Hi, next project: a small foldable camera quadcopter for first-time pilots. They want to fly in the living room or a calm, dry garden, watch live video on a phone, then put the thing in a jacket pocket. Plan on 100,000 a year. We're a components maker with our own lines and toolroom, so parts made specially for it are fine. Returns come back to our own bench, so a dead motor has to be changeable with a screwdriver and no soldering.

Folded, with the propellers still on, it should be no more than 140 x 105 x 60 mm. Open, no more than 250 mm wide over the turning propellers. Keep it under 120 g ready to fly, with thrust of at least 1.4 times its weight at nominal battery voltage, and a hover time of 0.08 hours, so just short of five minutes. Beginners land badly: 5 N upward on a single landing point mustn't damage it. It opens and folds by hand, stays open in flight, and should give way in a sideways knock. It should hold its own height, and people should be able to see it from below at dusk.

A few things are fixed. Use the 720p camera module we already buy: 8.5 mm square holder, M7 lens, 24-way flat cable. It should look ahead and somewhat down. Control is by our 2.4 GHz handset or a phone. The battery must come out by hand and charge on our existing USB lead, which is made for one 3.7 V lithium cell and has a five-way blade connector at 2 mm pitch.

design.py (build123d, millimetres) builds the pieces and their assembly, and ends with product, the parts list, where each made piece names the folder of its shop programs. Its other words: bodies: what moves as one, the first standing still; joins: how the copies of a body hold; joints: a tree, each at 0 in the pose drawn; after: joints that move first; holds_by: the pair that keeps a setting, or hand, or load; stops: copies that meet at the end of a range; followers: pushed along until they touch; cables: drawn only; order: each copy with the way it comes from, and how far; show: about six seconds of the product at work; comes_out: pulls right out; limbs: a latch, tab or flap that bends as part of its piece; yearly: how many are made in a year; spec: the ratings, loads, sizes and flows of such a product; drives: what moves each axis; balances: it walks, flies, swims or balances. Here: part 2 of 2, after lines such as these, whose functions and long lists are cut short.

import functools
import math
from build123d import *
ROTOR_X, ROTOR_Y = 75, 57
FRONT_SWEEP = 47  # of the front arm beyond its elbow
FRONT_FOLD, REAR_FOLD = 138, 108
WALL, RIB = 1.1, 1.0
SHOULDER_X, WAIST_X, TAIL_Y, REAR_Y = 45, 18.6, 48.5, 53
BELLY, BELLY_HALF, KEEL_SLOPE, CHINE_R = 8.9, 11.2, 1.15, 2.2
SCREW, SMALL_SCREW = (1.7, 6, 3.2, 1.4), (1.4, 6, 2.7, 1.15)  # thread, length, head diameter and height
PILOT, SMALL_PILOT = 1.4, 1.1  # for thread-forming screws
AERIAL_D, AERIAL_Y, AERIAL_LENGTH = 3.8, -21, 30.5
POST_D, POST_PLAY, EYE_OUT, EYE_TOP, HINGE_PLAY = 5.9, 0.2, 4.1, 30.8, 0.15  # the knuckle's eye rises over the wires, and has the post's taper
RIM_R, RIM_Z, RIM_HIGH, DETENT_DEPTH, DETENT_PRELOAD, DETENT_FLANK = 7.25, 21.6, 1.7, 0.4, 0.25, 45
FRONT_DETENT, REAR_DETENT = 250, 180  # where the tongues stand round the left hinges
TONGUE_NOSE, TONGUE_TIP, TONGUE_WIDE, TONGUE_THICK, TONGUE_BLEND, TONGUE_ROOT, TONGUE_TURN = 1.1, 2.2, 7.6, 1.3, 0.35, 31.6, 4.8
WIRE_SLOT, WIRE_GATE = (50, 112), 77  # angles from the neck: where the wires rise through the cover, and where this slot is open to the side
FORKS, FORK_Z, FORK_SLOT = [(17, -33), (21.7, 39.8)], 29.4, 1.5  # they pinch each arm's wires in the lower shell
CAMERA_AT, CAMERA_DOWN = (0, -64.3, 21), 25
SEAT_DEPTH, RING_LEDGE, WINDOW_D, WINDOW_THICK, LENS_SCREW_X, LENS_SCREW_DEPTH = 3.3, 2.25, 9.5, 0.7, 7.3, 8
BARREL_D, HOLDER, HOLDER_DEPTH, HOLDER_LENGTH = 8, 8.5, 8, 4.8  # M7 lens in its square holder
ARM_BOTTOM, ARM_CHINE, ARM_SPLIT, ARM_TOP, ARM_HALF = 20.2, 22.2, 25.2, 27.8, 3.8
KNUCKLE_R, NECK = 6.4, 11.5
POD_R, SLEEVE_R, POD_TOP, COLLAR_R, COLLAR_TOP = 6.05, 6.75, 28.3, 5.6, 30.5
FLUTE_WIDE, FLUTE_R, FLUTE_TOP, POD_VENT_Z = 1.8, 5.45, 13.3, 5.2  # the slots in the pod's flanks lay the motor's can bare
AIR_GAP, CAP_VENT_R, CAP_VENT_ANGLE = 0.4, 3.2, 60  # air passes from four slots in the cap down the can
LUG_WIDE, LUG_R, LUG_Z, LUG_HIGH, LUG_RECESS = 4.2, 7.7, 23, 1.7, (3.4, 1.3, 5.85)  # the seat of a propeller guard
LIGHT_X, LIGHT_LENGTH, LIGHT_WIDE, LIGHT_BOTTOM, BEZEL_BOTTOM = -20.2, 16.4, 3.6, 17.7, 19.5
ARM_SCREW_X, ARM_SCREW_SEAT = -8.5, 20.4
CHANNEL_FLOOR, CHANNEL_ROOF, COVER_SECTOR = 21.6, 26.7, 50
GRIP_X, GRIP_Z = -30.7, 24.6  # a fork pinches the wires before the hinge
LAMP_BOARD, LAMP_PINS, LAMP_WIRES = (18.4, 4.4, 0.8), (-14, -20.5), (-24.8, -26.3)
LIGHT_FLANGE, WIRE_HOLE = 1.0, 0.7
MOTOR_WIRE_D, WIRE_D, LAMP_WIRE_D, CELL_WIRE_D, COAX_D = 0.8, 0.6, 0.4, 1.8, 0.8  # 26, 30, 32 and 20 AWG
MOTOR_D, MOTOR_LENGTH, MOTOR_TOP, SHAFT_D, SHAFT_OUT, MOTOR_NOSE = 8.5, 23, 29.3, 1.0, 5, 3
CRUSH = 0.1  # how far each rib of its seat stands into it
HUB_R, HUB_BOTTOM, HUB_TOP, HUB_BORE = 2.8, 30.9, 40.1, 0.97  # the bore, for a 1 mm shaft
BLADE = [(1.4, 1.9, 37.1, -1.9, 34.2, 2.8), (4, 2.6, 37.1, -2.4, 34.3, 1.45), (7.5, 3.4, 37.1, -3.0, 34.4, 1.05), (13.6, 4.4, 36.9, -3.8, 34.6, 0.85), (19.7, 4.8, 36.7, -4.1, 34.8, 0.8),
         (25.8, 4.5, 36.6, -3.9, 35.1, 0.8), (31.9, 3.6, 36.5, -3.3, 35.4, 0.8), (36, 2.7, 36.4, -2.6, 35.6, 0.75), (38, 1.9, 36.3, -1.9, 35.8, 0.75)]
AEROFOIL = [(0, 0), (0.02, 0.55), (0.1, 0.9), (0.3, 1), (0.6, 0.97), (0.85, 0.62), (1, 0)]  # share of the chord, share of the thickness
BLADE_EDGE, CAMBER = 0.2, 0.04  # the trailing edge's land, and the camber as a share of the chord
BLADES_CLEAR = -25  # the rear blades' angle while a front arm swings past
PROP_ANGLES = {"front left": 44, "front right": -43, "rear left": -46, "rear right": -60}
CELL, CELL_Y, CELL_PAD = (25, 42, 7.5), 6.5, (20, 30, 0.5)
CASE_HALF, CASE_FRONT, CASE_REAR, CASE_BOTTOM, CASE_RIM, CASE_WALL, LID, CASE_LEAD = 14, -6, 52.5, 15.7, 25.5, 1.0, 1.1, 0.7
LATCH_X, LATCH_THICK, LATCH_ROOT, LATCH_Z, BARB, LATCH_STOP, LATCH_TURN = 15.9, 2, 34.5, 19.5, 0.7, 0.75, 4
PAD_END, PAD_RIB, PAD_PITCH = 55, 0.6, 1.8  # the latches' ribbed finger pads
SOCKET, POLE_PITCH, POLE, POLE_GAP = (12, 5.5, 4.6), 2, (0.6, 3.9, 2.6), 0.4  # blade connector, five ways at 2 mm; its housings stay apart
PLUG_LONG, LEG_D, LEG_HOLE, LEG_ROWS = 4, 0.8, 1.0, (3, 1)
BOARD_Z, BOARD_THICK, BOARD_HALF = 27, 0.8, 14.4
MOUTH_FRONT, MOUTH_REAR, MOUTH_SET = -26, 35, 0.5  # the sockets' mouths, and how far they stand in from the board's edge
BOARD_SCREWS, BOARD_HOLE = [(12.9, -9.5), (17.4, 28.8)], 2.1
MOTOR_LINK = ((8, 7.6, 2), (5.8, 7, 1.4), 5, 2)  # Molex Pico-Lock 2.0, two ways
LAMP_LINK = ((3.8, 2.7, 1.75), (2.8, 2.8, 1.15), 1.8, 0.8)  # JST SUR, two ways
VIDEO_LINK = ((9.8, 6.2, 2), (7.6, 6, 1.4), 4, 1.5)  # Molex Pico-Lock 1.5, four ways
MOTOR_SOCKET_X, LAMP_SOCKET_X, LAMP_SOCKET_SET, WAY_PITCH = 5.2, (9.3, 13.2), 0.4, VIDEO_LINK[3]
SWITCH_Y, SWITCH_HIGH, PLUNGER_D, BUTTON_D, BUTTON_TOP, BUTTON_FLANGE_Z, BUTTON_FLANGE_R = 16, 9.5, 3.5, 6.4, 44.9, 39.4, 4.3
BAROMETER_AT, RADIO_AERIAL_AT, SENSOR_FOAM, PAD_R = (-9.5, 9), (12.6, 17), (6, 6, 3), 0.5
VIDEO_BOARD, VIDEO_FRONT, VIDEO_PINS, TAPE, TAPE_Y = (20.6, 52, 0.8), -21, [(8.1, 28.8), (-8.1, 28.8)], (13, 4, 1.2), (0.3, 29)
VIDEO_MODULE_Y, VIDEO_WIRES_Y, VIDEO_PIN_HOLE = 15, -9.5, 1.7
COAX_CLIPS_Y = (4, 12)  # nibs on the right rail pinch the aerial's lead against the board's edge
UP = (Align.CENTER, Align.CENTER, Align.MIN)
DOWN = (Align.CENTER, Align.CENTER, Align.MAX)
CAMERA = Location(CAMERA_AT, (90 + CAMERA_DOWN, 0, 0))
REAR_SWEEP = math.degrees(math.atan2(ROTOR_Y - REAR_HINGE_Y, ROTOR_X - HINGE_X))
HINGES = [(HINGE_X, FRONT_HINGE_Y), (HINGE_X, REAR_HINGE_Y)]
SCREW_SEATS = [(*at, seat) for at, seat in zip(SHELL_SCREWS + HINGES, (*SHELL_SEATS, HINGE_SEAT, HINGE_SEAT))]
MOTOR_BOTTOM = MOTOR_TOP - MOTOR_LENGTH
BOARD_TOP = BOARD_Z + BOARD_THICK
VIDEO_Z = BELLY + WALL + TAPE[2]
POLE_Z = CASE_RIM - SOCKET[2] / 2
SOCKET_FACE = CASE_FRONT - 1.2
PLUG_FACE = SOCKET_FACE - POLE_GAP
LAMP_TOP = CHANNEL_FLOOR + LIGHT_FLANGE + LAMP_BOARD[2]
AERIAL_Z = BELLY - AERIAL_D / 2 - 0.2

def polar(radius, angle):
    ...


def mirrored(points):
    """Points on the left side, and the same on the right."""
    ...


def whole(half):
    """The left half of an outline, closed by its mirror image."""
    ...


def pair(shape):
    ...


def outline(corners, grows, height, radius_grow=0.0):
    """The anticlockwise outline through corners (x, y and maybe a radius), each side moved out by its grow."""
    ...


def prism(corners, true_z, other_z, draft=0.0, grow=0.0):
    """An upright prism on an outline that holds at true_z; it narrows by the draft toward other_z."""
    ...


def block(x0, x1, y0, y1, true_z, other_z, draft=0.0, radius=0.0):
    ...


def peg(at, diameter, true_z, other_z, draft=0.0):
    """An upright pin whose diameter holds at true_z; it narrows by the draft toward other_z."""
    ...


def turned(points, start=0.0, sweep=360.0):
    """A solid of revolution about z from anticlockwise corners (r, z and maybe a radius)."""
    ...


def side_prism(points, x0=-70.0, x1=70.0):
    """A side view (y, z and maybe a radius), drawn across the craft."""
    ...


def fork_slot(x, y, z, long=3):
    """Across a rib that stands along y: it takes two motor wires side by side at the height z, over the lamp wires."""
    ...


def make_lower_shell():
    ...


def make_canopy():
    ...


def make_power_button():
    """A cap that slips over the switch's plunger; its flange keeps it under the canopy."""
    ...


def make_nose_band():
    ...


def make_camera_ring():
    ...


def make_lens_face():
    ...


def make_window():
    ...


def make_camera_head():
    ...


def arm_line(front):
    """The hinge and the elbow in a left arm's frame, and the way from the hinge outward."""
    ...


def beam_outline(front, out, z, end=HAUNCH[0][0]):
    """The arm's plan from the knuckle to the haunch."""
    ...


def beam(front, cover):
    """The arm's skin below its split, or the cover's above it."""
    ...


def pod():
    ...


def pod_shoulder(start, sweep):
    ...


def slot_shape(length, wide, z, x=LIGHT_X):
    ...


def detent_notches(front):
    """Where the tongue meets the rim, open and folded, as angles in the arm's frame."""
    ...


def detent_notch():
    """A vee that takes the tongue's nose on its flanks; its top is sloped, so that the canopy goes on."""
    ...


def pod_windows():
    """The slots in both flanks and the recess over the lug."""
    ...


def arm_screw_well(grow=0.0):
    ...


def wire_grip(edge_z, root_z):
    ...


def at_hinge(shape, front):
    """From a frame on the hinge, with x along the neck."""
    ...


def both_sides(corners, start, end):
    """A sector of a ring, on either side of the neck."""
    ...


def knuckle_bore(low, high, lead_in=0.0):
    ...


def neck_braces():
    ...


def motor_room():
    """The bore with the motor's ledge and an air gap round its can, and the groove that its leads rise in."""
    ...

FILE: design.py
@functools.cache
def make_arm(front):
    hinge, notches = arm_line(front)[0], detent_notches(front)
    with BuildPart() as channel:
        loft([beam_outline(front, -WALL - 0.06, CHANNEL_FLOOR, -3), beam_outline(front, -WALL, ARM_SPLIT + 0.1, -3)], ruled=True)
        add([peg(tuple(hinge), 2 * EYE_OUT, ARM_SPLIT + 1, ARM_BOTTOM, -0.6), wire_grip(ARM_SPLIT + 1, ARM_BOTTOM) - fork_slot(GRIP_X, 0, GRIP_Z)], mode=Mode.SUBTRACT)
        if front:
            add([at_hinge(brace, front) for brace in neck_braces()], mode=Mode.SUBTRACT)
    with BuildPart() as arm:
        add([pod(), beam(front, False), pod_shoulder(COVER_SECTOR - 180, 360 - 2 * COVER_SECTOR)])
        rim = turned([(KNUCKLE_R - 0.8, RIM_Z), (RIM_R, RIM_Z), (RIM_R, RIM_Z + RIM_HIGH), (KNUCKLE_R - 0.8, RIM_Z + RIM_HIGH)], notches[0] - 21, notches[1] - notches[0] + 42)
        add((rim - [detent_notch().rotate(Axis.Z, a) for a in notches]).moved(Location(hinge)))
        add(peg((0, 0), 2 * LUG_R, LUG_Z, LUG_Z + LUG_HIGH) & block(5, 9, -LUG_WIDE / 2, LUG_WIDE / 2, LUG_Z - 1, ARM_SPLIT))
        loft([slot_shape(LIGHT_LENGTH + 2.9, LIGHT_WIDE + 2.2, ARM_BOTTOM + 0.2), slot_shape(LIGHT_LENGTH + 1.8, LIGHT_WIDE + 1.7, BEZEL_BOTTOM)])
        add([motor_room(), channel.part], mode=Mode.SUBTRACT)
        inner = KNUCKLE_R - WALL + 0.02  # two cheeks shut the cover's wire gates, and key the cover
        add([at_hinge(cheek, front) for cheek in both_sides([(inner, ARM_SPLIT), (KNUCKLE_R, ARM_SPLIT), (KNUCKLE_R - 0.12, ARM_TOP), (inner + 0.04, ARM_TOP)], WIRE_GATE + 1, WIRE_SLOT[1] - 1)])
        with PolarLocations(0, 5):  # crush ribs grip the motor's foot; the cover's collar centres its top
            add(turned([(MOTOR_D / 2 - CRUSH, MOTOR_BOTTOM - 0.2), (5, MOTOR_BOTTOM - 0.2), (5, 15), (4.75, 15), (MOTOR_D / 2 - CRUSH, MOTOR_BOTTOM + 2.9)], -4, 8))
        flute = [(FLUTE_R, 2), (8, 2), (8, FLUTE_TOP + 4), (SLEEVE_R + 0.05, FLUTE_TOP + 4), (SLEEVE_R - 0.45, FLUTE_TOP), (FLUTE_R + 0.17, FLUTE_TOP)]
        with PolarLocations(0, 2):
            add(side_prism(flute) & block(-FLUTE_WIDE / 2 - 0.1, FLUTE_WIDE / 2 + 0.1, 0, 9, 1, ARM_BOTTOM, 0.8), mode=Mode.SUBTRACT)
        add([*pod_windows(), arm_screw_well(), peg((ARM_SCREW_X, 0), SMALL_SCREW[0] + 0.2, ARM_BOTTOM - 1, ARM_SPLIT)], mode=Mode.SUBTRACT)
        extrude(slot_shape(LIGHT_LENGTH + 0.2, LIGHT_WIDE + 0.2, BEZEL_BOTTOM - 1), amount=4, dir=(0, 0, 1), mode=Mode.SUBTRACT)
        add(at_hinge(knuckle_bore(ARM_BOTTOM - 0.1, ARM_SPLIT + 0.2, 0.4), front), mode=Mode.SUBTRACT)
    return arm.part


def make_front_left_arm():
    return make_arm(True)


def make_rear_left_arm():
    return make_arm(False)


def right_hand(left):
    with BuildPart() as part:
        add(left.mirror(Plane.XZ))
    return part.part


def make_front_right_arm():
    return right_hand(make_arm(True))


def make_rear_right_arm():
    return right_hand(make_arm(False))


def wire_exits():
    """A slot beside the eye, open to the side: the cover goes on over wires that lie in place. There is one for either hand."""
    low, high, inner = ARM_SPLIT - 0.1, ARM_TOP + 0.1, EYE_OUT + 0.06
    slot = [(inner, low), (KNUCKLE_R - WALL + 0.06, low), (KNUCKLE_R - WALL + 0.06, high), (inner, high)]
    return [*both_sides(slot, *WIRE_SLOT), *both_sides([(inner + 0.5, low), (9, low), (9, high), (inner + 0.5, high)], WIRE_GATE, WIRE_SLOT[1])]


@functools.cache
def make_cover(front):
    hinge, bore, air = tuple(arm_line(front)[0]), MOTOR_D / 2 + 0.09, MOTOR_D / 2 + AIR_GAP + 0.03
    with BuildPart() as channel:
        loft([beam_outline(front, -WALL, ARM_SPLIT - 0.1, -3), beam_outline(front, -WALL - 0.8, CHANNEL_ROOF, -3)], ruled=True)
        add(peg(hinge, 2 * (KNUCKLE_R - WALL) - 0.04, ARM_SPLIT - 0.1, CHANNEL_ROOF, 1))
        add([peg(hinge, 2 * EYE_OUT + 0.06, ARM_SPLIT - 1, ARM_TOP), wire_grip(ARM_SPLIT, ARM_TOP)], mode=Mode.SUBTRACT)
    with BuildPart() as cover:
        add([beam(front, True), pod_shoulder(180 - COVER_SECTOR - 5, 2 * COVER_SECTOR + 10)])
        add(turned([(0, ARM_SPLIT - 1), (9, ARM_SPLIT - 1), (9, POD_TOP + 1), (0, POD_TOP + 1)], COVER_SECTOR - 180.7, 361.4 - 2 * COVER_SECTOR), mode=Mode.SUBTRACT)
        add(turned([(0, POD_TOP), (COLLAR_R, POD_TOP), (COLLAR_R - 0.04, COLLAR_TOP, 0.3), (0, COLLAR_TOP)]))
        add([peg(hinge, 2 * KNUCKLE_R - 0.02, ARM_SPLIT, ARM_TOP, 2.5), peg(hinge, 2 * EYE_OUT + 0.06, ARM_TOP, EYE_TOP, 1)])  # the knuckle's drum and eye
        add(block(ARM_SCREW_X - 1.3, -4.5, -1.7, 1.7, ARM_TOP - 0.3, ARM_TOP + 0.3, 10, 1))  # the pad over the screw
        add([channel.part, *(at_hinge(way, front) for way in wire_exits())], mode=Mode.SUBTRACT)
        add([peg((0, 0), 2 * air + 0.1, ARM_SPLIT - 0.1, POD_TOP, 0.6), peg((0, 0), 2 * bore, POD_TOP - 0.1, MOTOR_TOP + 0.2, 0.5), peg((0, 0), MOTOR_NOSE + 0.6, MOTOR_TOP, COLLAR_TOP + 1)], mode=Mode.SUBTRACT)
        with PolarLocations(0, 4, 45):
            add(turned([(CAP_VENT_R, POD_TOP - 0.1), (air, POD_TOP - 0.1), (air, COLLAR_TOP + 0.1), (CAP_VENT_R, COLLAR_TOP + 0.1)], -CAP_VENT_ANGLE / 2, CAP_VENT_ANGLE), mode=Mode.SUBTRACT)
        add(peg((ARM_SCREW_X, 0), 3.1, CHANNEL_FLOOR, CHANNEL_ROOF + 0.3, -0.5))
        add([peg((x, 0), 1.3, LAMP_TOP + 0.2, CHANNEL_ROOF + 0.3, -1) for x in LAMP_PINS])
        add([peg((ARM_SCREW_X, 0), SMALL_PILOT + 0.04, CHANNEL_FLOOR, ARM_SCREW_SEAT + SMALL_SCREW[1] + 0.6, 0.5), at_hinge(knuckle_bore(ARM_SPLIT - 0.1, EYE_TOP + 0.1, 0.3), front)], mode=Mode.SUBTRACT)
    return cover.part


def make_front_left_cover():
    return make_cover(True)


def make_front_right_cover():
    return right_hand(make_cover(True))


def make_rear_cover():
    return make_cover(False)


def make_light_lens():
    with BuildPart() as lens:
        loft([slot_shape(LIGHT_LENGTH - less, LIGHT_WIDE - less / 5, z) for less, z in ((0, CHANNEL_FLOOR), (0.2, BEZEL_BOTTOM), (1.6, LIGHT_BOTTOM))], ruled=True)
        fillet(lens.edges().group_by(Axis.Z)[0], 1.2)
        extrude(slot_shape(LAMP_BOARD[0], LIGHT_WIDE + 1.4, CHANNEL_FLOOR), amount=LIGHT_FLANGE, dir=(0, 0, 1))
        loft([slot_shape(LIGHT_LENGTH - 2, LIGHT_WIDE - 2, CHANNEL_FLOOR + LIGHT_FLANGE), slot_shape(LIGHT_LENGTH - 2.9, LIGHT_WIDE - 2.2, LIGHT_BOTTOM + 1.3)], mode=Mode.SUBTRACT)
    return lens.part


def make_lamp_board():
    """It lies in the arm with its lamps downward."""
    with BuildPart() as board:
        with BuildSketch():
            RectangleRounded(*LAMP_BOARD[:2], 0.5)
            with Locations(*[(x - LIGHT_X, 0) for x in LAMP_WIRES]):
                Circle(WIRE_HOLE / 2, mode=Mode.SUBTRACT)
        extrude(amount=LAMP_BOARD[2])
    return board.part


def make_motor():
    with BuildPart() as can:
        Cylinder(MOTOR_D / 2, MOTOR_LENGTH, align=DOWN)
        fillet(can.edges().group_by(Axis.Z)[-1], 0.4)
        Cylinder(MOTOR_NOSE / 2, 0.5, align=UP)
        with Locations((0, 0, -MOTOR_LENGTH)):
            Cylinder(MOTOR_D / 2 - 0.7, 0.8, mode=Mode.SUBTRACT)  # the brush cap lies inside the rim
        with Locations((0, 0, 0.5)):
            Hole(SHAFT_D / 2 + 0.03, MOTOR_LENGTH - 1.5)
    return can.part


def make_motor_shaft():
    with BuildPart() as shaft:
        with Locations((0, 0, SHAFT_OUT)):
            Cylinder(SHAFT_D / 2, SHAFT_OUT + MOTOR_LENGTH - 3, align=DOWN)
        chamfer(shaft.edges().group_by(Axis.Z)[-1], 0.1)
    return shaft.part


def camber_point(row, share):
    """On the middle line of one section, so far along its chord."""
    radius, lead_y, lead_z, trail_y, trail_z = row[:5]
    lead, trail = Vector(radius, lead_y, lead_z), Vector(radius, trail_y, trail_z)
    return lead + (trail - lead) * share + Vector(0, 0, 4 * CAMBER * (lead_y - trail_y) * share * (1 - share))


def blade_section(row):
    """A round nose and a thin trailing edge; it stays full to behind the middle, so that the melt reaches that edge."""
    sides = []
    for way in (1, -1):
        points = [camber_point(row, share) + Vector(0, 0, way * (full * (row[-1] - share * BLADE_EDGE) + share * BLADE_EDGE) / 2) for share, full in AEROFOIL]
        sides.append(Edge.make_spline(points, [Vector(0, 0, way * 1.5 * row[-1]), (points[-1] - points[-2]) * 10], parameters=[math.sqrt(share) for share, _ in AEROFOIL], scale=False))
    return Face(Wire([*sides, Edge.make_line(sides[0] @ 1, sides[1] @ 1)]))


@functools.cache
def blade():
    with BuildPart() as part:
        loft([blade_section(row) for row in BLADE])
    return part.part


@functools.cache
def make_anticlockwise_propeller():
    waist, end = (BLADE[0][2] + BLADE[0][4]) / 2, MOTOR_TOP + SHAFT_OUT
    with BuildPart() as prop:
        add(turned([(0, HUB_BOTTOM), (HUB_R - 0.08, HUB_BOTTOM), (HUB_R, waist), (HUB_R - 0.05, HUB_TOP, HUB_R - 0.15), (0, HUB_TOP)], 90))
        with PolarLocations(0, 2):
            add(blade())
        add(turned([(0, HUB_BOTTOM), (HUB_BORE / 2 + 0.3, HUB_BOTTOM), (HUB_BORE / 2, HUB_BOTTOM + 0.3), (HUB_BORE / 2, end), (0, end)]), mode=Mode.SUBTRACT)
    return prop.part


def make_clockwise_propeller():
    return right_hand(make_anticlockwise_propeller())


# Battery


def case_plan(inset=0.0):
    """Its nose is tapered, to find the bay."""
    half, front, rear, radius = CASE_HALF - inset, CASE_FRONT + inset, CASE_REAR - inset, 1.5 - inset
    return whole([(half - CASE_LEAD, front, radius), (half, CASE_FRONT + 4, 5), (half, rear, radius)])


def make_battery_tray():
    """Each latch has a gusset that keeps the case's wall from giving, a barb behind the tail's wall, a ribbed finger pad, and a heel that stops on the case before the arm is overbent."""
    outer, catch, heel = LATCH_X + LATCH_THICK, TAIL_Y - WALL - 0.6, CASE_REAR - 1.5
    ribs = [(outer + out, PAD_END - k * PAD_PITCH - back) for k in (2, 1, 0) for out, back in ((0, 1.4), (PAD_RIB, 0.6), (PAD_RIB, 0.2), (0, 0))]
    latch = [(CASE_HALF - 0.6, LATCH_ROOT - 8), (LATCH_X - 0.7, LATCH_ROOT - 3.7), (outer, LATCH_ROOT - 2.2, 1), (outer, catch - 3), (outer + BARB, catch - 0.5), (outer + BARB, catch), (outer, catch), *ribs,
             (LATCH_X, PAD_END, 0.5), (LATCH_X, heel + 1), (LATCH_X - LATCH_STOP, heel), (LATCH_X - LATCH_STOP, heel - 1), (LATCH_X, heel - 2), (LATCH_X, LATCH_ROOT, 0.7), (CASE_HALF - 0.6, LATCH_ROOT)]
    with BuildPart() as tray:
        add(prism(case_plan(), CASE_RIM, CASE_BOTTOM, 0.6))
        add(side_prism([(CASE_FRONT - 1, CASE_BOTTOM - 1), (CASE_FRONT + CASE_LEAD + 1, CASE_BOTTOM - 1), (CASE_FRONT - 1, CASE_BOTTOM + CASE_LEAD + 1)]), mode=Mode.SUBTRACT)
        add(pair(prism(latch, CASE_RIM, LATCH_Z, 0.6)))
        add(prism(case_plan(CASE_WALL), CASE_RIM, CASE_BOTTOM + CASE_WALL, 0.6), mode=Mode.SUBTRACT)
        add(tray_notch(), mode=Mode.SUBTRACT)
    return tray.part


def tray_notch():
    half = SOCKET[0] / 2 - 0.65
    return block(-half, half, CASE_FRONT - 1, CASE_FRONT + 2, CASE_RIM - SOCKET[2], CASE_RIM + 0.5, -1)


def make_battery_lid():
    top = CASE_RIM + LID
    with BuildPart() as lid:
        add(prism(case_plan(), CASE_RIM, top, 3))
        add(side_prism([(CASE_FRONT - 1, top + 1), (CASE_FRONT - 1, top - 1), (CASE_FRONT + 3, top + 1)]), mode=Mode.SUBTRACT)  # its lead-in
        front, rear, inside = CASE_FRONT + CASE_WALL + 0.08, CASE_REAR - CASE_WALL - 0.08, CASE_HALF - CASE_WALL - 0.08
        for x0, x1, y in ((SOCKET[0] / 2 + 1, inside - CASE_LEAD, front), (4, inside, rear - 1)):
            add(pair(block(x0, x1, y, y + 1, CASE_RIM, CASE_RIM - 0.6, 3, 0.45)))  # lips that find the tray for welding
    return lid.part


def make_cell():
    with BuildPart() as cell:
        Box(*CELL, align=(Align.CENTER, Align.MIN, Align.MIN))
        fillet(cell.edges().filter_by(Axis.Y), 2)
        chamfer(cell.faces().sort_by(Axis.Y)[-1].edges(), 0.4)
    return cell.part


def pad(size):
    with BuildPart() as part:
        with BuildSketch():
            RectangleRounded(*size[:2], PAD_R)
        extrude(amount=size[2])
    return part.part


def make_cell_pad():
    return pad(CELL_PAD)


def make_battery_socket():
    """Its slots are taller than the blades, so that the rails carry the battery. Outward from the middle: thermistor, then two blades for each pole."""
    (wide, long, high), (thick, reach, tall) = SOCKET, POLE
    half = thick / 2 + 0.02
    with BuildPart() as socket:
        Box(wide, long, high, align=(Align.CENTER, Align.MIN, Align.CENTER))
        with Locations(*mirrored([(wide / 2, CASE_FRONT + CASE_WALL / 2 - SOCKET_FACE, 0)])):
            Box(1.4, CASE_WALL + 0.2, high, mode=Mode.SUBTRACT)
        with BuildSketch():
            with GridLocations(POLE_PITCH, 0, 5, 1):
                Polygon(*whole([(half + 0.35, 0), (half, 0.6), (half, reach + 0.2)]), align=None)
        extrude(amount=tall / 2 + 0.5, both=True, mode=Mode.SUBTRACT)
    return socket.part


def make_battery_plug():
    high, (thick, reach, tall) = BOARD_Z - POLE_Z, POLE
    with BuildPart() as plug:
        with Locations((0, 0, high)):
            Box(SOCKET[0], PLUG_LONG, high + SOCKET[2] / 2, align=(Align.CENTER, Align.MAX, Align.MAX))
        with Locations(*[(x, y - PLUG_FACE, high) for x, y in battery_plug_legs()]):
            Cylinder(LEG_D / 2, BOARD_THICK + 0.5, align=UP)
        with GridLocations(POLE_PITCH, 0, 5, 1):
            Box(thick, reach, tall, align=(Align.CENTER, Align.MIN, Align.CENTER))
        chamfer(plug.edges().group_by(Axis.Y)[-1], 0.2)
    return plug.part


# Boards and what is on them


def flight_board_outline():
    (x, y), (ear_x, ear_y), corner = *BOARD_SCREWS, LAMP_SOCKET_X[1] + 3.1
    return whole([(BOARD_HALF - 1.4, MOUTH_FRONT - MOUTH_SET, 1), (x + 2.7, y - 3, 1), (x + 2.7, y + 5, 1), (BOARD_HALF, y + 10, 1), (BOARD_HALF, ear_y - 7, 2), (ear_x + 2.4, ear_y - 1.3, 1.5),
                  (ear_x + 2.4, ear_y + 2, 1.5), (corner, ear_y + 3.6, 1), (corner, MOUTH_REAR + MOUTH_SET, 0.5)])


def battery_plug_legs():
    """From left to right, in two rows."""
    return [(POLE_PITCH * (2 - k), PLUG_FACE - LEG_ROWS[k % 2]) for k in range(5)]


def make_flight_board():
    with BuildPart() as board:
        with BuildSketch():
            add(Face(outline(flight_board_outline(), 0.0, 0)))
            with Locations(*mirrored(BOARD_SCREWS)):
                Circle(BOARD_HOLE / 2, mode=Mode.SUBTRACT)
            with Locations(*battery_plug_legs()):
                Circle(LEG_HOLE / 2, mode=Mode.SUBTRACT)
        extrude(amount=BOARD_THICK)
    return board.part


def make_video_board():
    with BuildPart() as board:
        with BuildSketch():
            with Locations((0, VIDEO_FRONT + VIDEO_BOARD[1] / 2)):
                RectangleRounded(*VIDEO_BOARD[:2], 1)
            with Locations(*VIDEO_PINS):
                Circle(VIDEO_PIN_HOLE / 2, mode=Mode.SUBTRACT)
            with Locations((0, VIDEO_WIRES_Y)):
                with GridLocations(WAY_PITCH, 0, 4, 1):
                    Circle(WIRE_HOLE / 2, mode=Mode.SUBTRACT)
        extrude(amount=VIDEO_BOARD[2])
    return board.part


def make_board_tape():
    return pad(TAPE)


def make_sensor_foam():
    """Plain open-celled foam with no adhesive film. A bead of glue under two of its edges holds it, and the sensor, which sinks a third into its middle, breathes through it."""
    return pad(SENSOR_FOAM)


def make_pressure_sensor():
    with BuildPart() as sensor:
        Box(2.5, 2, 0.95, align=UP)
    return sensor.part


def board_socket(size, plug, depth, _):
    """Its mouth lies on y = 0 and opens toward -y; the rib in the mouth keys the plug. Way 1 lies toward -x."""
    with BuildPart() as socket:
        Box(*size, align=(Align.CENTER, Align.MIN, Align.MIN))
        with Locations((0, 0, size[2] / 2)):
            Box(plug[0] - 0.03, depth, plug[2] - 0.03, align=(Align.CENTER, Align.MIN, Align.CENTER), mode=Mode.SUBTRACT)
        with Locations((plug[0] / 2 - 0.2, 0, size[2] / 2 - plug[2] / 2)):
            Box(0.5, depth, 0.4, align=(Align.CENTER, Align.MIN, Align.MIN))
    return socket.part


def lead_plug(socket, size, depth, _):
    with BuildPart() as plug:
        with Locations((0, depth, socket[2] / 2)):
            Box(*size, align=(Align.CENTER, Align.MAX, Align.CENTER))
        with Locations((size[0] / 2 - 0.2, depth, socket[2] / 2 - size[2] / 2)):
            Box(0.6, size[1], 0.45, align=(Align.CENTER, Align.MAX, Align.MIN), mode=Mode.SUBTRACT)
    return plug.part


def make_switch():
    with BuildPart() as body:
        Box(6, 6, 3.5, align=UP)
        with GridLocations(7.4, 4.5, 2, 2):
            Box(1.6, 0.7, 0.3, align=UP)
        with Locations((0, 0, 3.5)):
            Hole(PLUNGER_D / 2 + 0.1, 1.05)
    return body.part


def make_switch_plunger():
    with BuildPart() as plunger:
        with Locations((0, 0, SWITCH_HIGH)):
            Cylinder(PLUNGER_D / 2, SWITCH_HIGH - 2.7, align=DOWN)
        chamfer(plunger.edges().group_by(Axis.Z)[-1], 0.15)
    return plunger.part


def make_aerial():
    with BuildPart() as aerial:
        with Locations(Plane.XZ):
            Cylinder(AERIAL_D / 2, AERIAL_LENGTH, align=DOWN)
        fillet(aerial.edges().filter_by(GeomType.CIRCLE), 0.5)
    return aerial.part


def tapping_screw(thread, length, head, high):
    with BuildPart() as screw:
        add(turned([(0, -length), (0.15, -length), (thread / 2, 0.8 * thread - length), (thread / 2, 0), (head / 2, 0), (head / 2, 0.58 * high), (0.35 * head, high), (0, high)]))
        with Locations((0, 0, high)):
            with PolarLocations(0, 2, angular_range=180):
                Box(0.55 * head, 0.14 * head, 1.2 * high, mode=Mode.SUBTRACT)  # cross recess
    return screw.part


# Where the pieces lie

CORNERS = {"front left": (1, True), "front right": (-1, True), "rear left": (1, False), "rear right": (-1, False)}
CLOCKWISE, ANTICLOCKWISE = ("front left", "rear right"), ("front right", "rear left")
LENS_AXIS = (0, -math.cos(math.radians(CAMERA_DOWN)), -math.sin(math.radians(CAMERA_DOWN)))
CELL_Z = CASE_BOTTOM + CASE_WALL + CELL_PAD[2]
VIDEO_SOCKET = Location((0, MOUTH_FRONT, BOARD_Z), (0, 180, 0))


def on_side(side, angle):
    return angle if side > 0 else 180 - angle


def rotor_at(corner):
    side, front = CORNERS[corner]
    return side * ROTOR_X, -ROTOR_Y if front else ROTOR_Y, 0


def arm_place(corner):
    side, front = CORNERS[corner]
    return Location(rotor_at(corner), on_side(side, -FRONT_SWEEP if front else REAR_SWEEP))


def motor_socket_place(corner):
    side, front = CORNERS[corner]
    return Location((side * MOTOR_SOCKET_X, MOUTH_FRONT if front else MOUTH_REAR, BOARD_TOP), 0 if front else 180)


def lamp_socket_place(corner):
    """In front they hang under the board."""
    side, front = CORNERS[corner]
    if front:
        return Location((side * LAMP_SOCKET_X[0], MOUTH_FRONT + LAMP_SOCKET_SET, BOARD_Z), (0, 180, 0))
    return Location((side * LAMP_SOCKET_X[1], MOUTH_REAR - LAMP_SOCKET_SET, BOARD_TOP), 180)


def cable(points, finish, d=WIRE_D, start=None, end=None):
    """Through points (body, place), each heading from the one before to the one after."""
    places = [Vector(p) for _, p in points]
    ways = [(b - a).normalized() + (c - b).normalized() for a, b, c in zip(places, places[1:], places[2:])]
    ways = [Vector(start or places[1] - places[0]), *ways, Vector(end or places[-1] - places[-2])]
    return {"d": d, "finish": finish, "through": [[body, [round(v, 2) for v in p], [round(v, 3) for v in w.normalized()]] for (body, _), p, w in zip(points, places, ways)]}


def bundle(corner):
    """A left arm's four wires from its fork round the hinge's eye to the shell's fork: for each, its points (body, place). Motor wires first; of each pair, the one on the left hand first.
    Between the cover's slot and the shell's fork they lie free, and bow out by 5 to 6 mm as the arm folds."""
    front = CORNERS[corner][1]
    arm, hinge, turn, way = f"{corner} arm", Vector(HINGES[not front]), 1 if front else -1, 0 if front else REAR_SWEEP
    round_post = lambda r, angle, z: hinge + polar(r, way + turn * angle) + Vector(0, 0, z)
    fork = Vector(*FORKS[not front], FORK_Z)
    # How they lie, across and up: in a square, leaning, or one over another in the knuckle.
    square, leaning, upright = [(-0.4, 0), (0.4, 0), (-0.2, -0.56), (0.2, -0.56)], [(-0.29, 0.4), (0.29, -0.17), (-0.33, -0.5), (0, -0.75)], [(0, 0.8), (0, 0), (-0.2, -0.58), (0.2, -0.58)]
    stations = [(arm, (arm_place("front left" if front else "rear left") * Location((GRIP_X, 0, GRIP_Z + 0.1))).position, square)]
    if front:
        stations += [(arm, round_post(15.2, -2.5, 25.5), square), (arm, round_post(12, 0, 25.7), square), (arm, round_post(8.6, 8, 25.7), square)]
    stations += [(arm, round_post(6, 25, 25.7 if front else 25), leaning), (arm, round_post(4.8, 54, 25.6), upright), (arm, round_post(4.7, 80, 27.8), upright)]
    stations += [("frame", round_post(7, 135 if front else 150, 29.6), leaning), ("frame", fork + (4, turn * 0.4, 0), square), ("frame", fork, square)]
    wires = [[], [], [], []]
    for (body, place, lie), (_, _, heading) in zip(stations, cable([station[:2] for station in stations], "", end=(-1, 0, 0))["through"]):
        across = Vector(heading).cross(Vector(0, 0, 1)).normalized()
        for wire, (right, up) in zip(wires, lie):
            wire.append((body, place + across * right + across.cross(Vector(heading)) * up))
    return wires

def arm_wires(corner):
    """The motor's pair and the lamps' pair, each to a plug of its own. On either side of the craft the wire in way 2 is the plus."""
    side, front = CORNERS[corner]
    left, turn, wires = "front left" if front else "rear left", 1 if front else -1, []
    flip = lambda p: Vector(side * p.X, p.Y, p.Z)
    beside = lambda x, y, z: flip((arm_place(left) * Location((x, y, z))).position)
    for k, middle in enumerate(bundle(corner)):
        hand, to_motor = 1 if k % 2 else -1, k < 2
        place, (socket, plug, depth, pitch) = (motor_socket_place(corner), MOTOR_LINK) if to_motor else (lamp_socket_place(corner), LAMP_LINK)
        end = (place * Location((0, depth - plug[1], socket[2] / 2))).position + Vector(side * turn * hand * pitch / 2, 0, 0)
        plus = (place.inverse() * Location(end)).position.X > 0
        if to_motor:
            rise, loop = -MOTOR_D / 2 - MOTOR_WIRE_D / 2, 3.2  # the leads loop under the can, and rise beside it
            head = [(rise + loop + p.X, max(1.2 - 0.35 * k, 0.42), MOTOR_BOTTOM + 0.1 - p.Y) for k, p in enumerate(polar(loop, a) for a in (-5, 45, 90, 135, 172))]
            head += [(rise, 0.42, MOTOR_BOTTOM + 1), (rise, 0.42, MOTOR_BOTTOM + 3), (rise - 0.1, 0.42, 19), (rise - 0.13, 0.45, 21), (-5.6, 1.2, 23.5), (ARM_SCREW_X, 2.1, 24.7),
                     (LAMP_PINS[0], 1.5, 24.7), (LAMP_PINS[1], 1.3, 24.7), (LAMP_WIRES[0], 1.1, 24.8), (GRIP_X + 2, 0.5, 24.8)]
            colour, start = (("blue", "red") if corner in CLOCKWISE else ("black", "white"))[plus], Vector(0, 0, -1)
        else:
            x = LAMP_WIRES[not plus]
            head = [(x, 0, LAMP_TOP - 0.4), (x - 1.5, 0.3, LAMP_TOP + 0.6), (GRIP_X + 1.5, 0.22, LAMP_TOP + 0.7)]
            colour, start = "yellow" if plus else "green", Vector(0, 0, 1) + beside(-0.5, 0, 0) - beside(0, 0, 0)
        last = flip(middle[-1][1])
        reach = side * min(abs(last.Y - end.Y) + 0.6, abs(last.X - end.X) - 1.2)  # a quarter turn from the fork into the plug
        bend = [(end.X + reach * (1 - p.X), end.Y + (last.Y - end.Y) * p.Y, end.Z + (last.Z - end.Z) * p.Y) for p in (polar(1, 85), polar(1, 45))]
        points = [*((f"{corner} arm", beside(x, hand * y, z)) for x, y, z in head), *((body, flip(p)) for body, p in middle), *(("frame", p) for p in (*bend, end))]
        wires.append(cable(points, colour + " plastic", MOTOR_WIRE_D if to_motor else LAMP_WIRE_D, start, (0, turn, 0)))
    return wires


def body_cables():
    frame, top = lambda points: [("frame", p) for p in points], VIDEO_Z + VIDEO_BOARD[2]
    lead = [cable(frame([(x, MOUTH_FRONT - 2, BOARD_Z - 1), (x, MOUTH_FRONT - 5, BOARD_Z - 4), (x, MOUTH_FRONT - 2, BOARD_Z - 7), (x, VIDEO_WIRES_Y - 5, top + 5), (x, VIDEO_WIRES_Y, top - 0.2)]),
                  colour + " plastic", start=(0, -1, 0), end=(0, 0, -1)) for colour, x in zip(("red", "black", "white", "black"), (WAY_PITCH * k for k in (1.5, 0.5, -0.5, -1.5)))]
    head = (CAMERA * Location((0, -HOLDER / 2 + 1, -HOLDER_DEPTH - HOLDER_LENGTH))).position
    flat = cable(frame([head, (0, -45, 23.5), (0, -34, 16), (0, VIDEO_FRONT - 4, top + 1), (0, VIDEO_FRONT + 0.5, top + 1)]), "black plastic", 0.3, tuple(-v for v in LENS_AXIS), (0, 1, 0))
    edge, low = -VIDEO_BOARD[0] / 2 - COAX_D / 2, VIDEO_Z + 0.3  # the aerial's lead lies between the board and the rail, 4 under the battery
    coax = cable(frame([(0, AERIAL_Y, AERIAL_Z), (-0.4, AERIAL_Y - 4.5, AERIAL_Z + 1.8), (-2.6, AERIAL_Y - 6.5, 12), (-7, AERIAL_Y - 5.5, 13.2), (edge + 0.9, AERIAL_Y, 13), (edge + 0.8, BOARD_SCREWS[0][1], top + 0.8),
                        (edge + 0.2, CASE_FRONT + 3, top + 0.6), *((edge, y, low) for y in COAX_CLIPS_Y), (edge + 0.2, VIDEO_MODULE_Y + 2.6, top + 0.9), (edge + 3, VIDEO_MODULE_Y + 6.1, top + 1.8),
                        (-4.5, VIDEO_MODULE_Y + 6.1, top + 1.9)]), "grey plastic", COAX_D, (0, -1, 0))
    x, y = RADIO_AERIAL_AT
    whip = cable(frame([(x, y, BOARD_TOP), (x - 0.2, y - 3, BOARD_TOP + 3.6), (x - 0.2, y - 28.5, BOARD_TOP + 5)]), "white plastic", start=(0, 0, 1))
    cell = [cable([("battery", (side * 1.5 * POLE_PITCH, SOCKET_FACE + SOCKET[1], POLE_Z)), ("battery", (side * 2.5 * POLE_PITCH, CELL_Y, POLE_Z - 1))], finish, d, (0, 1, 0), (0, 1, 0))
            for side, finish, d in ((1, "red rubber", CELL_WIRE_D), (0, "white plastic", WIRE_D), (-1, "black rubber", CELL_WIRE_D))]
    return [*lead, flat, coax, whip, *cell]


def tongue_limb(corner):
    side, front = CORNERS[corner]
    (x, y), angle, face = HINGES[not front], on_side(side, FRONT_DETENT if front else REAR_DETENT), RIM_R - DETENT_DEPTH - DETENT_PRELOAD
    place = Location((side * x, y, 0), angle)
    ends = [(place * Location((r, t, 0))).position for r in (face - 0.2, face + TONGUE_THICK + 0.2) for t in (-TONGUE_WIDE / 2 - 0.2, TONGUE_WIDE / 2 + 0.2)]
    return {"name": f"{corner} detent", "of": "Canopy-1", "box": [[min(p.X for p in ends), min(p.Y for p in ends), RIM_Z - 1], [max(p.X for p in ends), max(p.Y for p in ends), TONGUE_ROOT]],
            "at": tuple((place * Location((face + TONGUE_THICK / 2, 0, TONGUE_ROOT))).position), "axis": tuple(polar(1, angle - 90)), "range": [0, TONGUE_TURN]}


def latch_limb(name, side):
    root, reach = LATCH_ROOT + 0.7, sorted(side * x for x in (LATCH_X - LATCH_STOP - 0.2, LATCH_X + 3))
    return {"name": name, "of": "Battery tray-1", "box": [[reach[0], root, LATCH_Z - 1], [reach[1], PAD_END + 1, CASE_RIM + 0.5]],
            "at": [side * (LATCH_X + LATCH_THICK / 2), root, POLE_Z], "axis": [0, 0, side], "range": [0, LATCH_TURN]}


def blades_at(corner, angle):
    """The least turn of a rotor that lays its blades at this angle, as seen on the left side with the arm open."""
    return spin(corner) * ((CORNERS[corner][0] * angle - PROP_ANGLES[corner] + 90) % 180 - 90)


def fold_joint(corner):
    side, front = CORNERS[corner]
    (x, y), swing = HINGES[not front], FRONT_FOLD if front else -REAR_FOLD
    rear, after = corner.replace("front", "rear"), {f"{corner} rotor": blades_at(corner, 90 - swing)}  # folded, the blades lie fore and aft
    if front:
        after[f"{rear} rotor"] = blades_at(rear, BLADES_CLEAR)
    return {"name": f"{corner} fold", "type": "hinge", "on": "frame", "moves": f"{corner} arm", "at": [side * x, y, ARM_SPLIT], "axis": [0, 0, math.copysign(1, side * swing)], "range": [0, abs(swing)],
            "after": after, "holds_by": [f"{corner} detent", arm_copy(corner)]}


def spin(corner):
    return -1 if corner in CLOCKWISE else 1


def arm_copy(corner):
    return corner.capitalize() + " arm-1"


if __name__ == "__main__":
    screw, small_screw = tapping_screw(*SCREW), tapping_screw(*SMALL_SCREW)
    light, lamp, motor, shaft, tape = make_light_lens(), make_lamp_board(), make_motor(), make_motor_shaft(), make_board_tape()
    motor_socket, motor_plug, lamp_socket, lamp_plug = board_socket(*MOTOR_LINK), lead_plug(*MOTOR_LINK), board_socket(*LAMP_LINK), lead_plug(*LAMP_LINK)
    rear_cover, clockwise, anticlockwise = make_rear_cover(), make_clockwise_propeller(), make_anticlockwise_propeller()
    flipped = (180, 0, 0)
    assembly = Compound(children=[
        Location() * make_lower_shell(),  # Lower shell-1
        Location() * make_canopy(),  # Canopy-1
        CAMERA * make_nose_band(),  # Nose band-1
        CAMERA * make_camera_ring(),  # Camera ring-1
        CAMERA * make_lens_face(),  # Lens face-1
        CAMERA * make_window(),  # Window-1
        CAMERA * make_camera_head(),  # Camera head-1
        *[CAMERA * Location((x, 0, -LENS_SCREW_DEPTH), flipped) * small_screw for x in (LENS_SCREW_X, -LENS_SCREW_X)],  # Lens screw
        arm_place("front left") * make_front_left_arm(),  # Front left arm-1
        arm_place("front right") * make_front_right_arm(),  # Front right arm-1
        arm_place("rear left") * make_rear_left_arm(),  # Rear left arm-1
        arm_place("rear right") * make_rear_right_arm(),  # Rear right arm-1
        arm_place("front left") * make_front_left_cover(),  # Front left cover-1
        arm_place("front right") * make_front_right_cover(),  # Front right cover-1
        *[arm_place(corner) * rear_cover for corner in ("rear left", "rear right")],  # Rear cover
        *[arm_place(corner) * light for corner in CORNERS],  # Light lens
        *[arm_place(corner) * Location((LIGHT_X, 0, LAMP_TOP), flipped) * lamp for corner in CORNERS],  # Lamp board
        *[arm_place(corner) * Location((ARM_SCREW_X, 0, ARM_SCREW_SEAT), flipped) * small_screw for corner in CORNERS],  # Arm screw
        *[arm_place(corner) * Location((0, 0, MOTOR_TOP)) * motor for corner in CLOCKWISE],  # Clockwise motor
        *[arm_place(corner) * Location((0, 0, MOTOR_TOP)) * motor for corner in ANTICLOCKWISE],  # Anticlockwise motor
        *[arm_place(corner) * Location((0, 0, MOTOR_TOP)) * shaft for corner in CLOCKWISE],  # Clockwise motor shaft
        *[arm_place(corner) * Location((0, 0, MOTOR_TOP)) * shaft for corner in ANTICLOCKWISE],  # Anticlockwise motor shaft
        *[Location(rotor_at(corner), PROP_ANGLES[corner]) * clockwise for corner in CLOCKWISE],  # Clockwise propeller
        *[Location(rotor_at(corner), PROP_ANGLES[corner]) * anticlockwise for corner in ANTICLOCKWISE],  # Anticlockwise propeller
        *[Location(at, flipped) * screw for at in mirrored(SCREW_SEATS)],  # Shell screw
        Location((0, 0, BOARD_Z)) * make_flight_board(),  # Flight board-1
        *[Location((x, y, BOARD_TOP)) * screw for x, y in mirrored(BOARD_SCREWS)],  # Board screw
        *[motor_socket_place(corner) * motor_socket for corner in CORNERS],  # Motor socket
        *[motor_socket_place(corner) * motor_plug for corner in CORNERS],  # Motor plug
        *[lamp_socket_place(corner) * lamp_socket for corner in CORNERS],  # Lamp socket
        *[lamp_socket_place(corner) * lamp_plug for corner in CORNERS],  # Lamp plug
        VIDEO_SOCKET * board_socket(*VIDEO_LINK),  # Wire socket-1
        VIDEO_SOCKET * lead_plug(*VIDEO_LINK),  # Wire plug-1
        Location((*BAROMETER_AT, BOARD_TOP)) * make_pressure_sensor(),  # Pressure sensor-1
        Location((*BAROMETER_AT, BOARD_TOP)) * make_sensor_foam(),  # Sensor foam-1
        Location((0, SWITCH_Y, BOARD_TOP)) * make_switch(),  # Switch-1
        Location((0, SWITCH_Y, BOARD_TOP)) * make_switch_plunger(),  # Switch plunger-1
        Location((0, SWITCH_Y, 0)) * make_power_button(),  # Power button-1
        Location((0, PLUG_FACE, POLE_Z)) * make_battery_plug(),  # Battery plug-1
        Location((0, 0, VIDEO_Z)) * make_video_board(),  # Video board-1
        *[Location((0, y, BELLY + WALL)) * tape for y in TAPE_Y],  # Board tape
        Location((0, AERIAL_Y, AERIAL_Z)) * make_aerial(),  # Aerial-1
        Location() * make_battery_tray(),  # Battery tray-1
        Location() * make_battery_lid(),  # Battery lid-1
        Location((0, CELL_Y, CELL_Z)) * make_cell(),  # Cell-1
        Location((0, CELL_Y + CELL[1] / 2, CASE_BOTTOM + CASE_WALL)) * make_cell_pad(),  # Cell pad-1
        Location((0, SOCKET_FACE, POLE_Z)) * make_battery_socket(),  # Battery socket-1
    ])


def made(name, material, finish):
    return {name: {"folder": name.lower().replace(" ", "_"), "material": material, "finish": finish}}


def copies(name, count):
    return [f"{name}-{k + 1}" for k in range(count)]


def by_hand(name):
    """For each corner, its copy of a piece that comes in two hands."""
    return {corner: f"{hand} {name}-{k + 1}" for hand, corners in (("Clockwise", CLOCKWISE), ("Anticlockwise", ANTICLOCKWISE)) for k, corner in enumerate(corners)}


def motor_pieces(hand):
    sold_as = f"coreless motor 8.5 x 23, shaft 1, 3.7 V, 42000 rpm without load, 26 AWG leads, {hand.lower()}"
    return {f"{hand} motor": {"bought": sold_as, "material": "steel, black nickel plated", "finish": "blackened steel", "grams": 5.5},
            f"{hand} motor shaft": {"bought": sold_as, "material": "stainless steel", "finish": "steel", "grams": 0.2}}


def put(names, way, travel):
    return {"put": names if isinstance(names, list) else [names], "from": way, "travel": travel}


BLACK, WHITE = "#2c2c2e plastic", "white plastic"
ABOVE, BELOW, AHEAD, BEHIND = (0, 0, 1), (0, 0, -1), (0, -1, 0), (0, 1, 0)
INTO_LENS = [-v for v in LENS_AXIS]
SWITCH = "tactile switch 6 x 6 x 9.5, surface mount, 1.6 N"
NUMBER = {corner: k + 1 for k, corner in enumerate(CORNERS)}
COVER = dict(zip(CORNERS, ("Front left cover-1", "Front right cover-1", "Rear cover-1", "Rear cover-2")))
SOCKETS, PLUGS = ([*copies(f"Motor {part}", 4), *copies(f"Lamp {part}", 4), f"Wire {part}-1"] for part in ("socket", "plug"))
UNDER_BOARD, REAR_PLUGS = ["Lamp socket-1", "Lamp socket-2", "Wire socket-1"], [f"{kind} plug-{k}" for kind in ("Motor", "Lamp") for k in (3, 4)]
MOTOR, SHAFT, PROPELLER = map(by_hand, ("motor", "motor shaft", "propeller"))
FOLDS = [fold_joint(corner) for corner in CORNERS]
FRONT_READY, REAR_READY = ({rotor: angle for joint in joints for rotor, angle in joint["after"].items()} for joints in (FOLDS[:2], FOLDS[2:]))

product = {
    "name": "Folding camera quadcopter",
    "yearly": 100000,
    "pieces": {
        **made("Lower shell", "ABS", BLACK), **made("Canopy", "ABS", WHITE), **made("Nose band", "ABS", "#a4a7ac plastic"), **made("Camera ring", "ABS", "chrome"),
        **made("Lens face", "ABS", "#cfd0d2 plastic"), **made("Power button", "ABS", WHITE),
        **made("Front left arm", "ABS", BLACK), **made("Front right arm", "ABS", BLACK), **made("Rear left arm", "ABS", BLACK), **made("Rear right arm", "ABS", BLACK),
        **made("Front left cover", "ABS", BLACK), **made("Front right cover", "ABS", BLACK), **made("Rear cover", "ABS", BLACK), **made("Light lens", "PC", "clear"),
        **made("Clockwise propeller", "PA6", BLACK), **made("Anticlockwise propeller", "PA6", BLACK),
        **made("Battery tray", "ABS", BLACK), **made("Battery lid", "ABS", BLACK),
        **made("Flight board", "FR4", "green"), **made("Video board", "FR4", "green"), **made("Lamp board", "FR4", "white"),
        **made("Board tape", "foam", "grey foam"), **made("Sensor foam", "foam", "black foam"), **made("Cell pad", "foam", "grey foam"),
        **motor_pieces("Clockwise"), **motor_pieces("Anticlockwise"),
        "Window": {"bought": "cover glass 9.5 x 0.7", "material": "glass", "finish": "clear", "grams": 0.12},
        "Camera head": {"bought": "camera module 720p, 2.8 V 0.15 W, M7 lens, 24-way flat cable", "material": "plastic and glass", "finish": "black plastic", "grams": 0.9},
        "Aerial": {"bought": "2.4 GHz sleeve aerial with 0.81 coaxial lead and MHF III (W.FL) plug", "material": "brass in heat-shrink sleeve", "finish": BLACK, "grams": 0.6},
        "Cell": {"bought": "lithium polymer pouch cell 752540, 3.7 V, 600 mAh, 25 C, with protection board and thermistor", "material": "foil pouch, lithium polymer", "finish": "silver foil", "grams": 14.5},
        # The battery is charged outside the craft by the USB lead in the box, which plugs on the same socket and reads the thermistor
        "Battery socket": {"bought": "blade battery socket, 5 ways at 2 mm, 7 A a way", "material": "plated brass in nylon", "finish": "black plastic", "grams": 0.45},
        "Battery plug": {"bought": "blade battery plug, 5 ways at 2 mm, 7 A a way, angled for a board", "material": "plated brass in nylon", "finish": "black plastic", "grams": 0.6},
        "Motor socket": {"bought": "wire-to-board socket, 2 ways at 2 mm, 6.5 A", "material": "plated copper in nylon", "finish": "#e8e0c8 plastic", "grams": 0.15},
        "Motor plug": {"bought": "keyed crimp plug, 2 ways at 2 mm, 4 A on 26 AWG", "material": "plated copper in nylon", "finish": "white plastic", "grams": 0.09},
        "Lamp socket": {"bought": "wire-to-board socket, 2 ways at 0.8 mm, 0.5 A", "material": "tinned bronze in nylon", "finish": "#e8e0c8 plastic", "grams": 0.03},
        "Lamp plug": {"bought": "keyed plug for 32 AWG, 2 ways at 0.8 mm, 0.5 A", "material": "tinned bronze in nylon", "finish": "white plastic", "grams": 0.02},
        "Wire socket": {"bought": "wire-to-board socket, 4 ways at 1.5 mm, 3 A", "material": "tinned brass in nylon", "finish": "#e8e0c8 plastic", "grams": 0.13},
        "Wire plug": {"bought": "keyed crimp plug, 4 ways at 1.5 mm, 3 A", "material": "tinned brass in nylon", "finish": "white plastic", "grams": 0.09},
        "Pressure sensor": {"bought": "barometric pressure sensor BMP280", "material": "steel lid on laminate", "finish": "steel", "grams": 0.01},
        "Switch": {"bought": SWITCH, "material": "pa6", "finish": "black plastic", "grams": 0.25},
        "Switch plunger": {"bought": SWITCH, "material": "pom", "finish": "grey plastic", "grams": 0.09},
        "Shell screw": {"bought": "TAPPING 1.7x6", "finish": "blackened steel"},
        "Board screw": {"bought": "TAPPING 1.7x6"},
        "Arm screw": {"bought": "TAPPING 1.4x6", "finish": "blackened steel"},
        "Lens screw": {"bought": "TAPPING 1.4x6"},
    },
    "bodies": {
        "frame": ["Lower shell-1"],
        **{f"{c} arm": [arm_copy(c), COVER[c], MOTOR[c], *(f"{name}-{k}" for name in ("Light lens", "Lamp board", "Arm screw"))] for c, k in NUMBER.items()},
        **{f"{c} propeller": [SHAFT[c], PROPELLER[c]] for c in CORNERS},
        "battery": ["Battery tray-1", "Battery lid-1", "Cell-1", "Cell pad-1", "Battery socket-1"],
        "button": ["Switch plunger-1", "Power button-1"],
    },
    "joins": [
        *[[MOTOR[c], arm_copy(c), "press"] for c in CORNERS],
        *[[PROPELLER[c], SHAFT[c], "press"] for c in CORNERS],
        ["Nose band-1", "Lower shell-1", "press"],  # its two tabs, between crush ribs and pads
        *[[name, "Flight board-1", "solder"] for name in (*SOCKETS, "Pressure sensor-1", "Switch-1", "Battery plug-1")],
        *[[plug, socket, "press"] for plug, socket in zip(PLUGS, SOCKETS)],  # they hold by their contacts and a latch, and are unplugged by hand
        # The tapes and the cell's pad are self-adhesive, and the sensor's foam is glued at two edges
        *[[tape, other, "glue"] for tape in copies("Board tape", 2) for other in ("Lower shell-1", "Video board-1")],
        ["Sensor foam-1", "Flight board-1", "glue"], ["Cell pad-1", "Battery tray-1", "glue"], ["Cell-1", "Cell pad-1", "glue"],
        ["Window-1", "Lens face-1", "glue"], ["Camera head-1", "Nose band-1", "glue"], ["Aerial-1", "Lower shell-1", "glue"], ["Power button-1", "Switch plunger-1", "rests"],
        ["Battery lid-1", "Battery tray-1", "weld"],  # by ultrasound, on a ridge that melts away and is not drawn
    ],
    "joints": [
        *FOLDS,
        *[{"name": f"{c} rotor", "type": "hinge", "on": f"{c} arm", "moves": f"{c} propeller", "at": rotor_at(c), "axis": [0, 0, spin(c)]} for c in CORNERS],
        {"name": "battery", "type": "slide", "on": "frame", "moves": "battery", "at": [0, CASE_REAR, POLE_Z], "axis": BEHIND, "range": [0, 60], "comes_out": True,
         "after": {"left latch": LATCH_TURN, "right latch": LATCH_TURN}, "holds_by": ["left latch", "Lower shell-1"]},
        {"name": "power", "type": "slide", "on": "frame", "moves": "button", "at": [0, SWITCH_Y, BUTTON_TOP], "axis": BELOW, "range": [0, 0.25], "holds_by": ["Switch plunger-1", "Switch-1"]},
    ],
    "limbs": [
        *map(tongue_limb, CORNERS),
        latch_limb("left latch", 1), latch_limb("right latch", -1),
    ],
    "followers": [{"joint": f"{c} detent", "between": [f"{c} detent", arm_copy(c)], "toward": -1} for c in CORNERS],
    "stops": [
        *[{"joint": joint["name"], "at": end, "between": [arm_copy(c), "Lower shell-1"]} for c, joint in zip(CORNERS, FOLDS) for end in joint["range"]],
        {"joint": "battery", "at": 0, "between": ["Battery tray-1", "Lower shell-1"]},
        {"joint": "power", "at": 0.25, "between": ["Switch plunger-1", "Switch-1"]},  # its upper stop and its spring are inside the switch
    ],
    # The motor's figures are an estimate, scaled from a seller's for the 8.5 x 20: 0.83 N mm per A, 0.45 ohm, 0.15 A idle, rated at 1.75 A. The driver limits it to 3.3 A.
    "drives": [{"joint": f"{c} rotor", "by": [MOTOR[c], SHAFT[c]], "rated": 0.0013, "peak": 0.0026, "speed": 116000} for c in CORNERS],
    "balances": True,
    # Rails:
    #   VBAT, 3.7 V (4.2 full), 7.7 A in hover, 11.8 A at full throttle and 13.8 A at the drivers' limit (the cell gives 15): from the cell through two 20 AWG leads and two 7 A blades a pole to the flight board's inner planes.
    #   +3V0, 0.1 A: the flight board's regulator, for controller, motion sensor, pressure sensor and radio; the button's latch turns it on and off.
    #   +3V3, 0.45 A: the flight board's buck-boost converter (TPS63001, 0.8 A down to 2.4 V of VBAT), for the Wi-Fi module and the camera's +2V8 and +1V2 regulators (0.05 A each).
    # Loads and inputs:
    #   Each motor, 1.8 A in hover, 2.8 A at full throttle (the controller reads VBAT and shortens the pulses when it is above 3.7 V): its own low-side CSD17313Q2 (5 A) with a 3 A flyback diode, 26 AWG leads and a 4 A plug.
    #   A 10 milliohm shunt under each driver tells the controller the current: it ramps the start, holds 3.3 A at most, and stops all four if one stays there for 0.3 s (a blocked propeller).
    #   Each lamp board, 20 mA: one AO3400A for all four, 32 AWG leads and a plug of its own.
    #   The cell's thermistor: the middle blade, to an input of the controller.
    #   Video board: +3V3, and serial data between two grounds, through the four-way plug. Wi-Fi aerial: coaxial lead. Handset aerial: a 31 mm wire.
    #   The sensors and the button are on the flight board. The button carries only its own signal, to a debounced push-button latch fed from VBAT: one press turns +3V0 and +3V3 on,
    #   the next turns both off without the controller, and a resistor at each driver's gate then holds it off.
    #   There are no brakes or encoders, and only pulling the battery isolates the drivers.
    "cables": [*(wire for corner in CORNERS for wire in arm_wires(corner)), *body_cables()],
    "order": [
        *[{"group": f"{c} arm", "steps": [{"put": [arm_copy(c)]}, put(f"Light lens-{k}", ABOVE, 12), put(f"Lamp board-{k}", ABOVE, 8), put([MOTOR[c], SHAFT[c]], ABOVE, 25),
                                          put(COVER[c], ABOVE, 15), put(f"Arm screw-{k}", BELOW, 28)]} for c, k in NUMBER.items()],
        {"group": "glazed face", "steps": [{"put": ["Lens face-1"]}, put("Window-1", INTO_LENS, 8)]},
        {"group": "nose", "steps": [{"put": ["Nose band-1"]}, put("Camera ring-1", LENS_AXIS, 10), put("@glazed face", LENS_AXIS, 12), put(copies("Lens screw", 2), INTO_LENS, 20), put("Camera head-1", INTO_LENS, 18)]},
        {"group": "flight board", "steps": [{"put": ["Flight board-1"]}, put([*(name for name in SOCKETS if name not in UNDER_BOARD), "Pressure sensor-1"], ABOVE, 5), put(["Switch-1", "Switch plunger-1"], ABOVE, 5),
                                            put([*UNDER_BOARD, "Battery plug-1"], BELOW, 6), put("Sensor foam-1", ABOVE, 12), put("Power button-1", ABOVE, 6)]},
        {"group": "battery", "steps": [{"put": ["Battery tray-1"]}, put("Cell pad-1", ABOVE, 12), put(["Cell-1", "Battery socket-1"], ABOVE, 12), put("Battery lid-1", ABOVE, 5)]},  # the socket comes on the cell's leads
        {"put": ["Lower shell-1"]},
        put(copies("Board tape", 2), ABOVE, 22), put("Video board-1", ABOVE, 22), put("Aerial-1", BEHIND, 78), put("@nose", ABOVE, 25),
        *[put(f"@{c} arm", ABOVE, 32) for c in CORNERS],
        put("@flight board", ABOVE, 22), put(copies("Board screw", 4), ABOVE, 25),
        put([name for name in PLUGS if name not in REAR_PLUGS], AHEAD, 6), put(REAR_PLUGS, BEHIND, 6),  # then each arm's wires are pressed into their fork
        put("Canopy-1", ABOVE, 26), put(copies("Shell screw", 10), BELOW, 37), put("@battery", BEHIND, 64), put(list(PROPELLER.values()), ABOVE, 20),
    ],
    "show": [
        {"move": FRONT_READY, "seconds": 0.3},
        {"move": {f"front {side} fold": FRONT_FOLD for side in ("left", "right")}, "seconds": 0.7},
        {"move": REAR_READY, "seconds": 0.2},
        {"move": {f"rear {side} fold": REAR_FOLD for side in ("left", "right")}, "seconds": 0.7},
        {"move": {f"rear {side} fold": 0 for side in ("left", "right")}, "seconds": 0.7},
        {"move": FRONT_READY, "seconds": 0.2},
        {"move": {f"front {side} fold": 0 for side in ("left", "right")}, "seconds": 0.7},
        {"move": {"power": 0.25}, "seconds": 0.2},
        {"move": {"power": 0}, "light": True, "seconds": 0.2},
        {"move": {f"{c} rotor": 2880 for c in CORNERS}, "seconds": 2.4, "steady": True},
    ],
    "spec": {"size": [None, None, 50], "grams": 109, "volts": 3.7, "watts": 28, "run_hours": 0.08,
             "loads": [{"on": arm_copy(c), "newtons": 5, "way": ABOVE, "at": rotor_at(c)} for c in ("front left", "rear left")]},  # a hard landing on one foot, at five times the weight
}
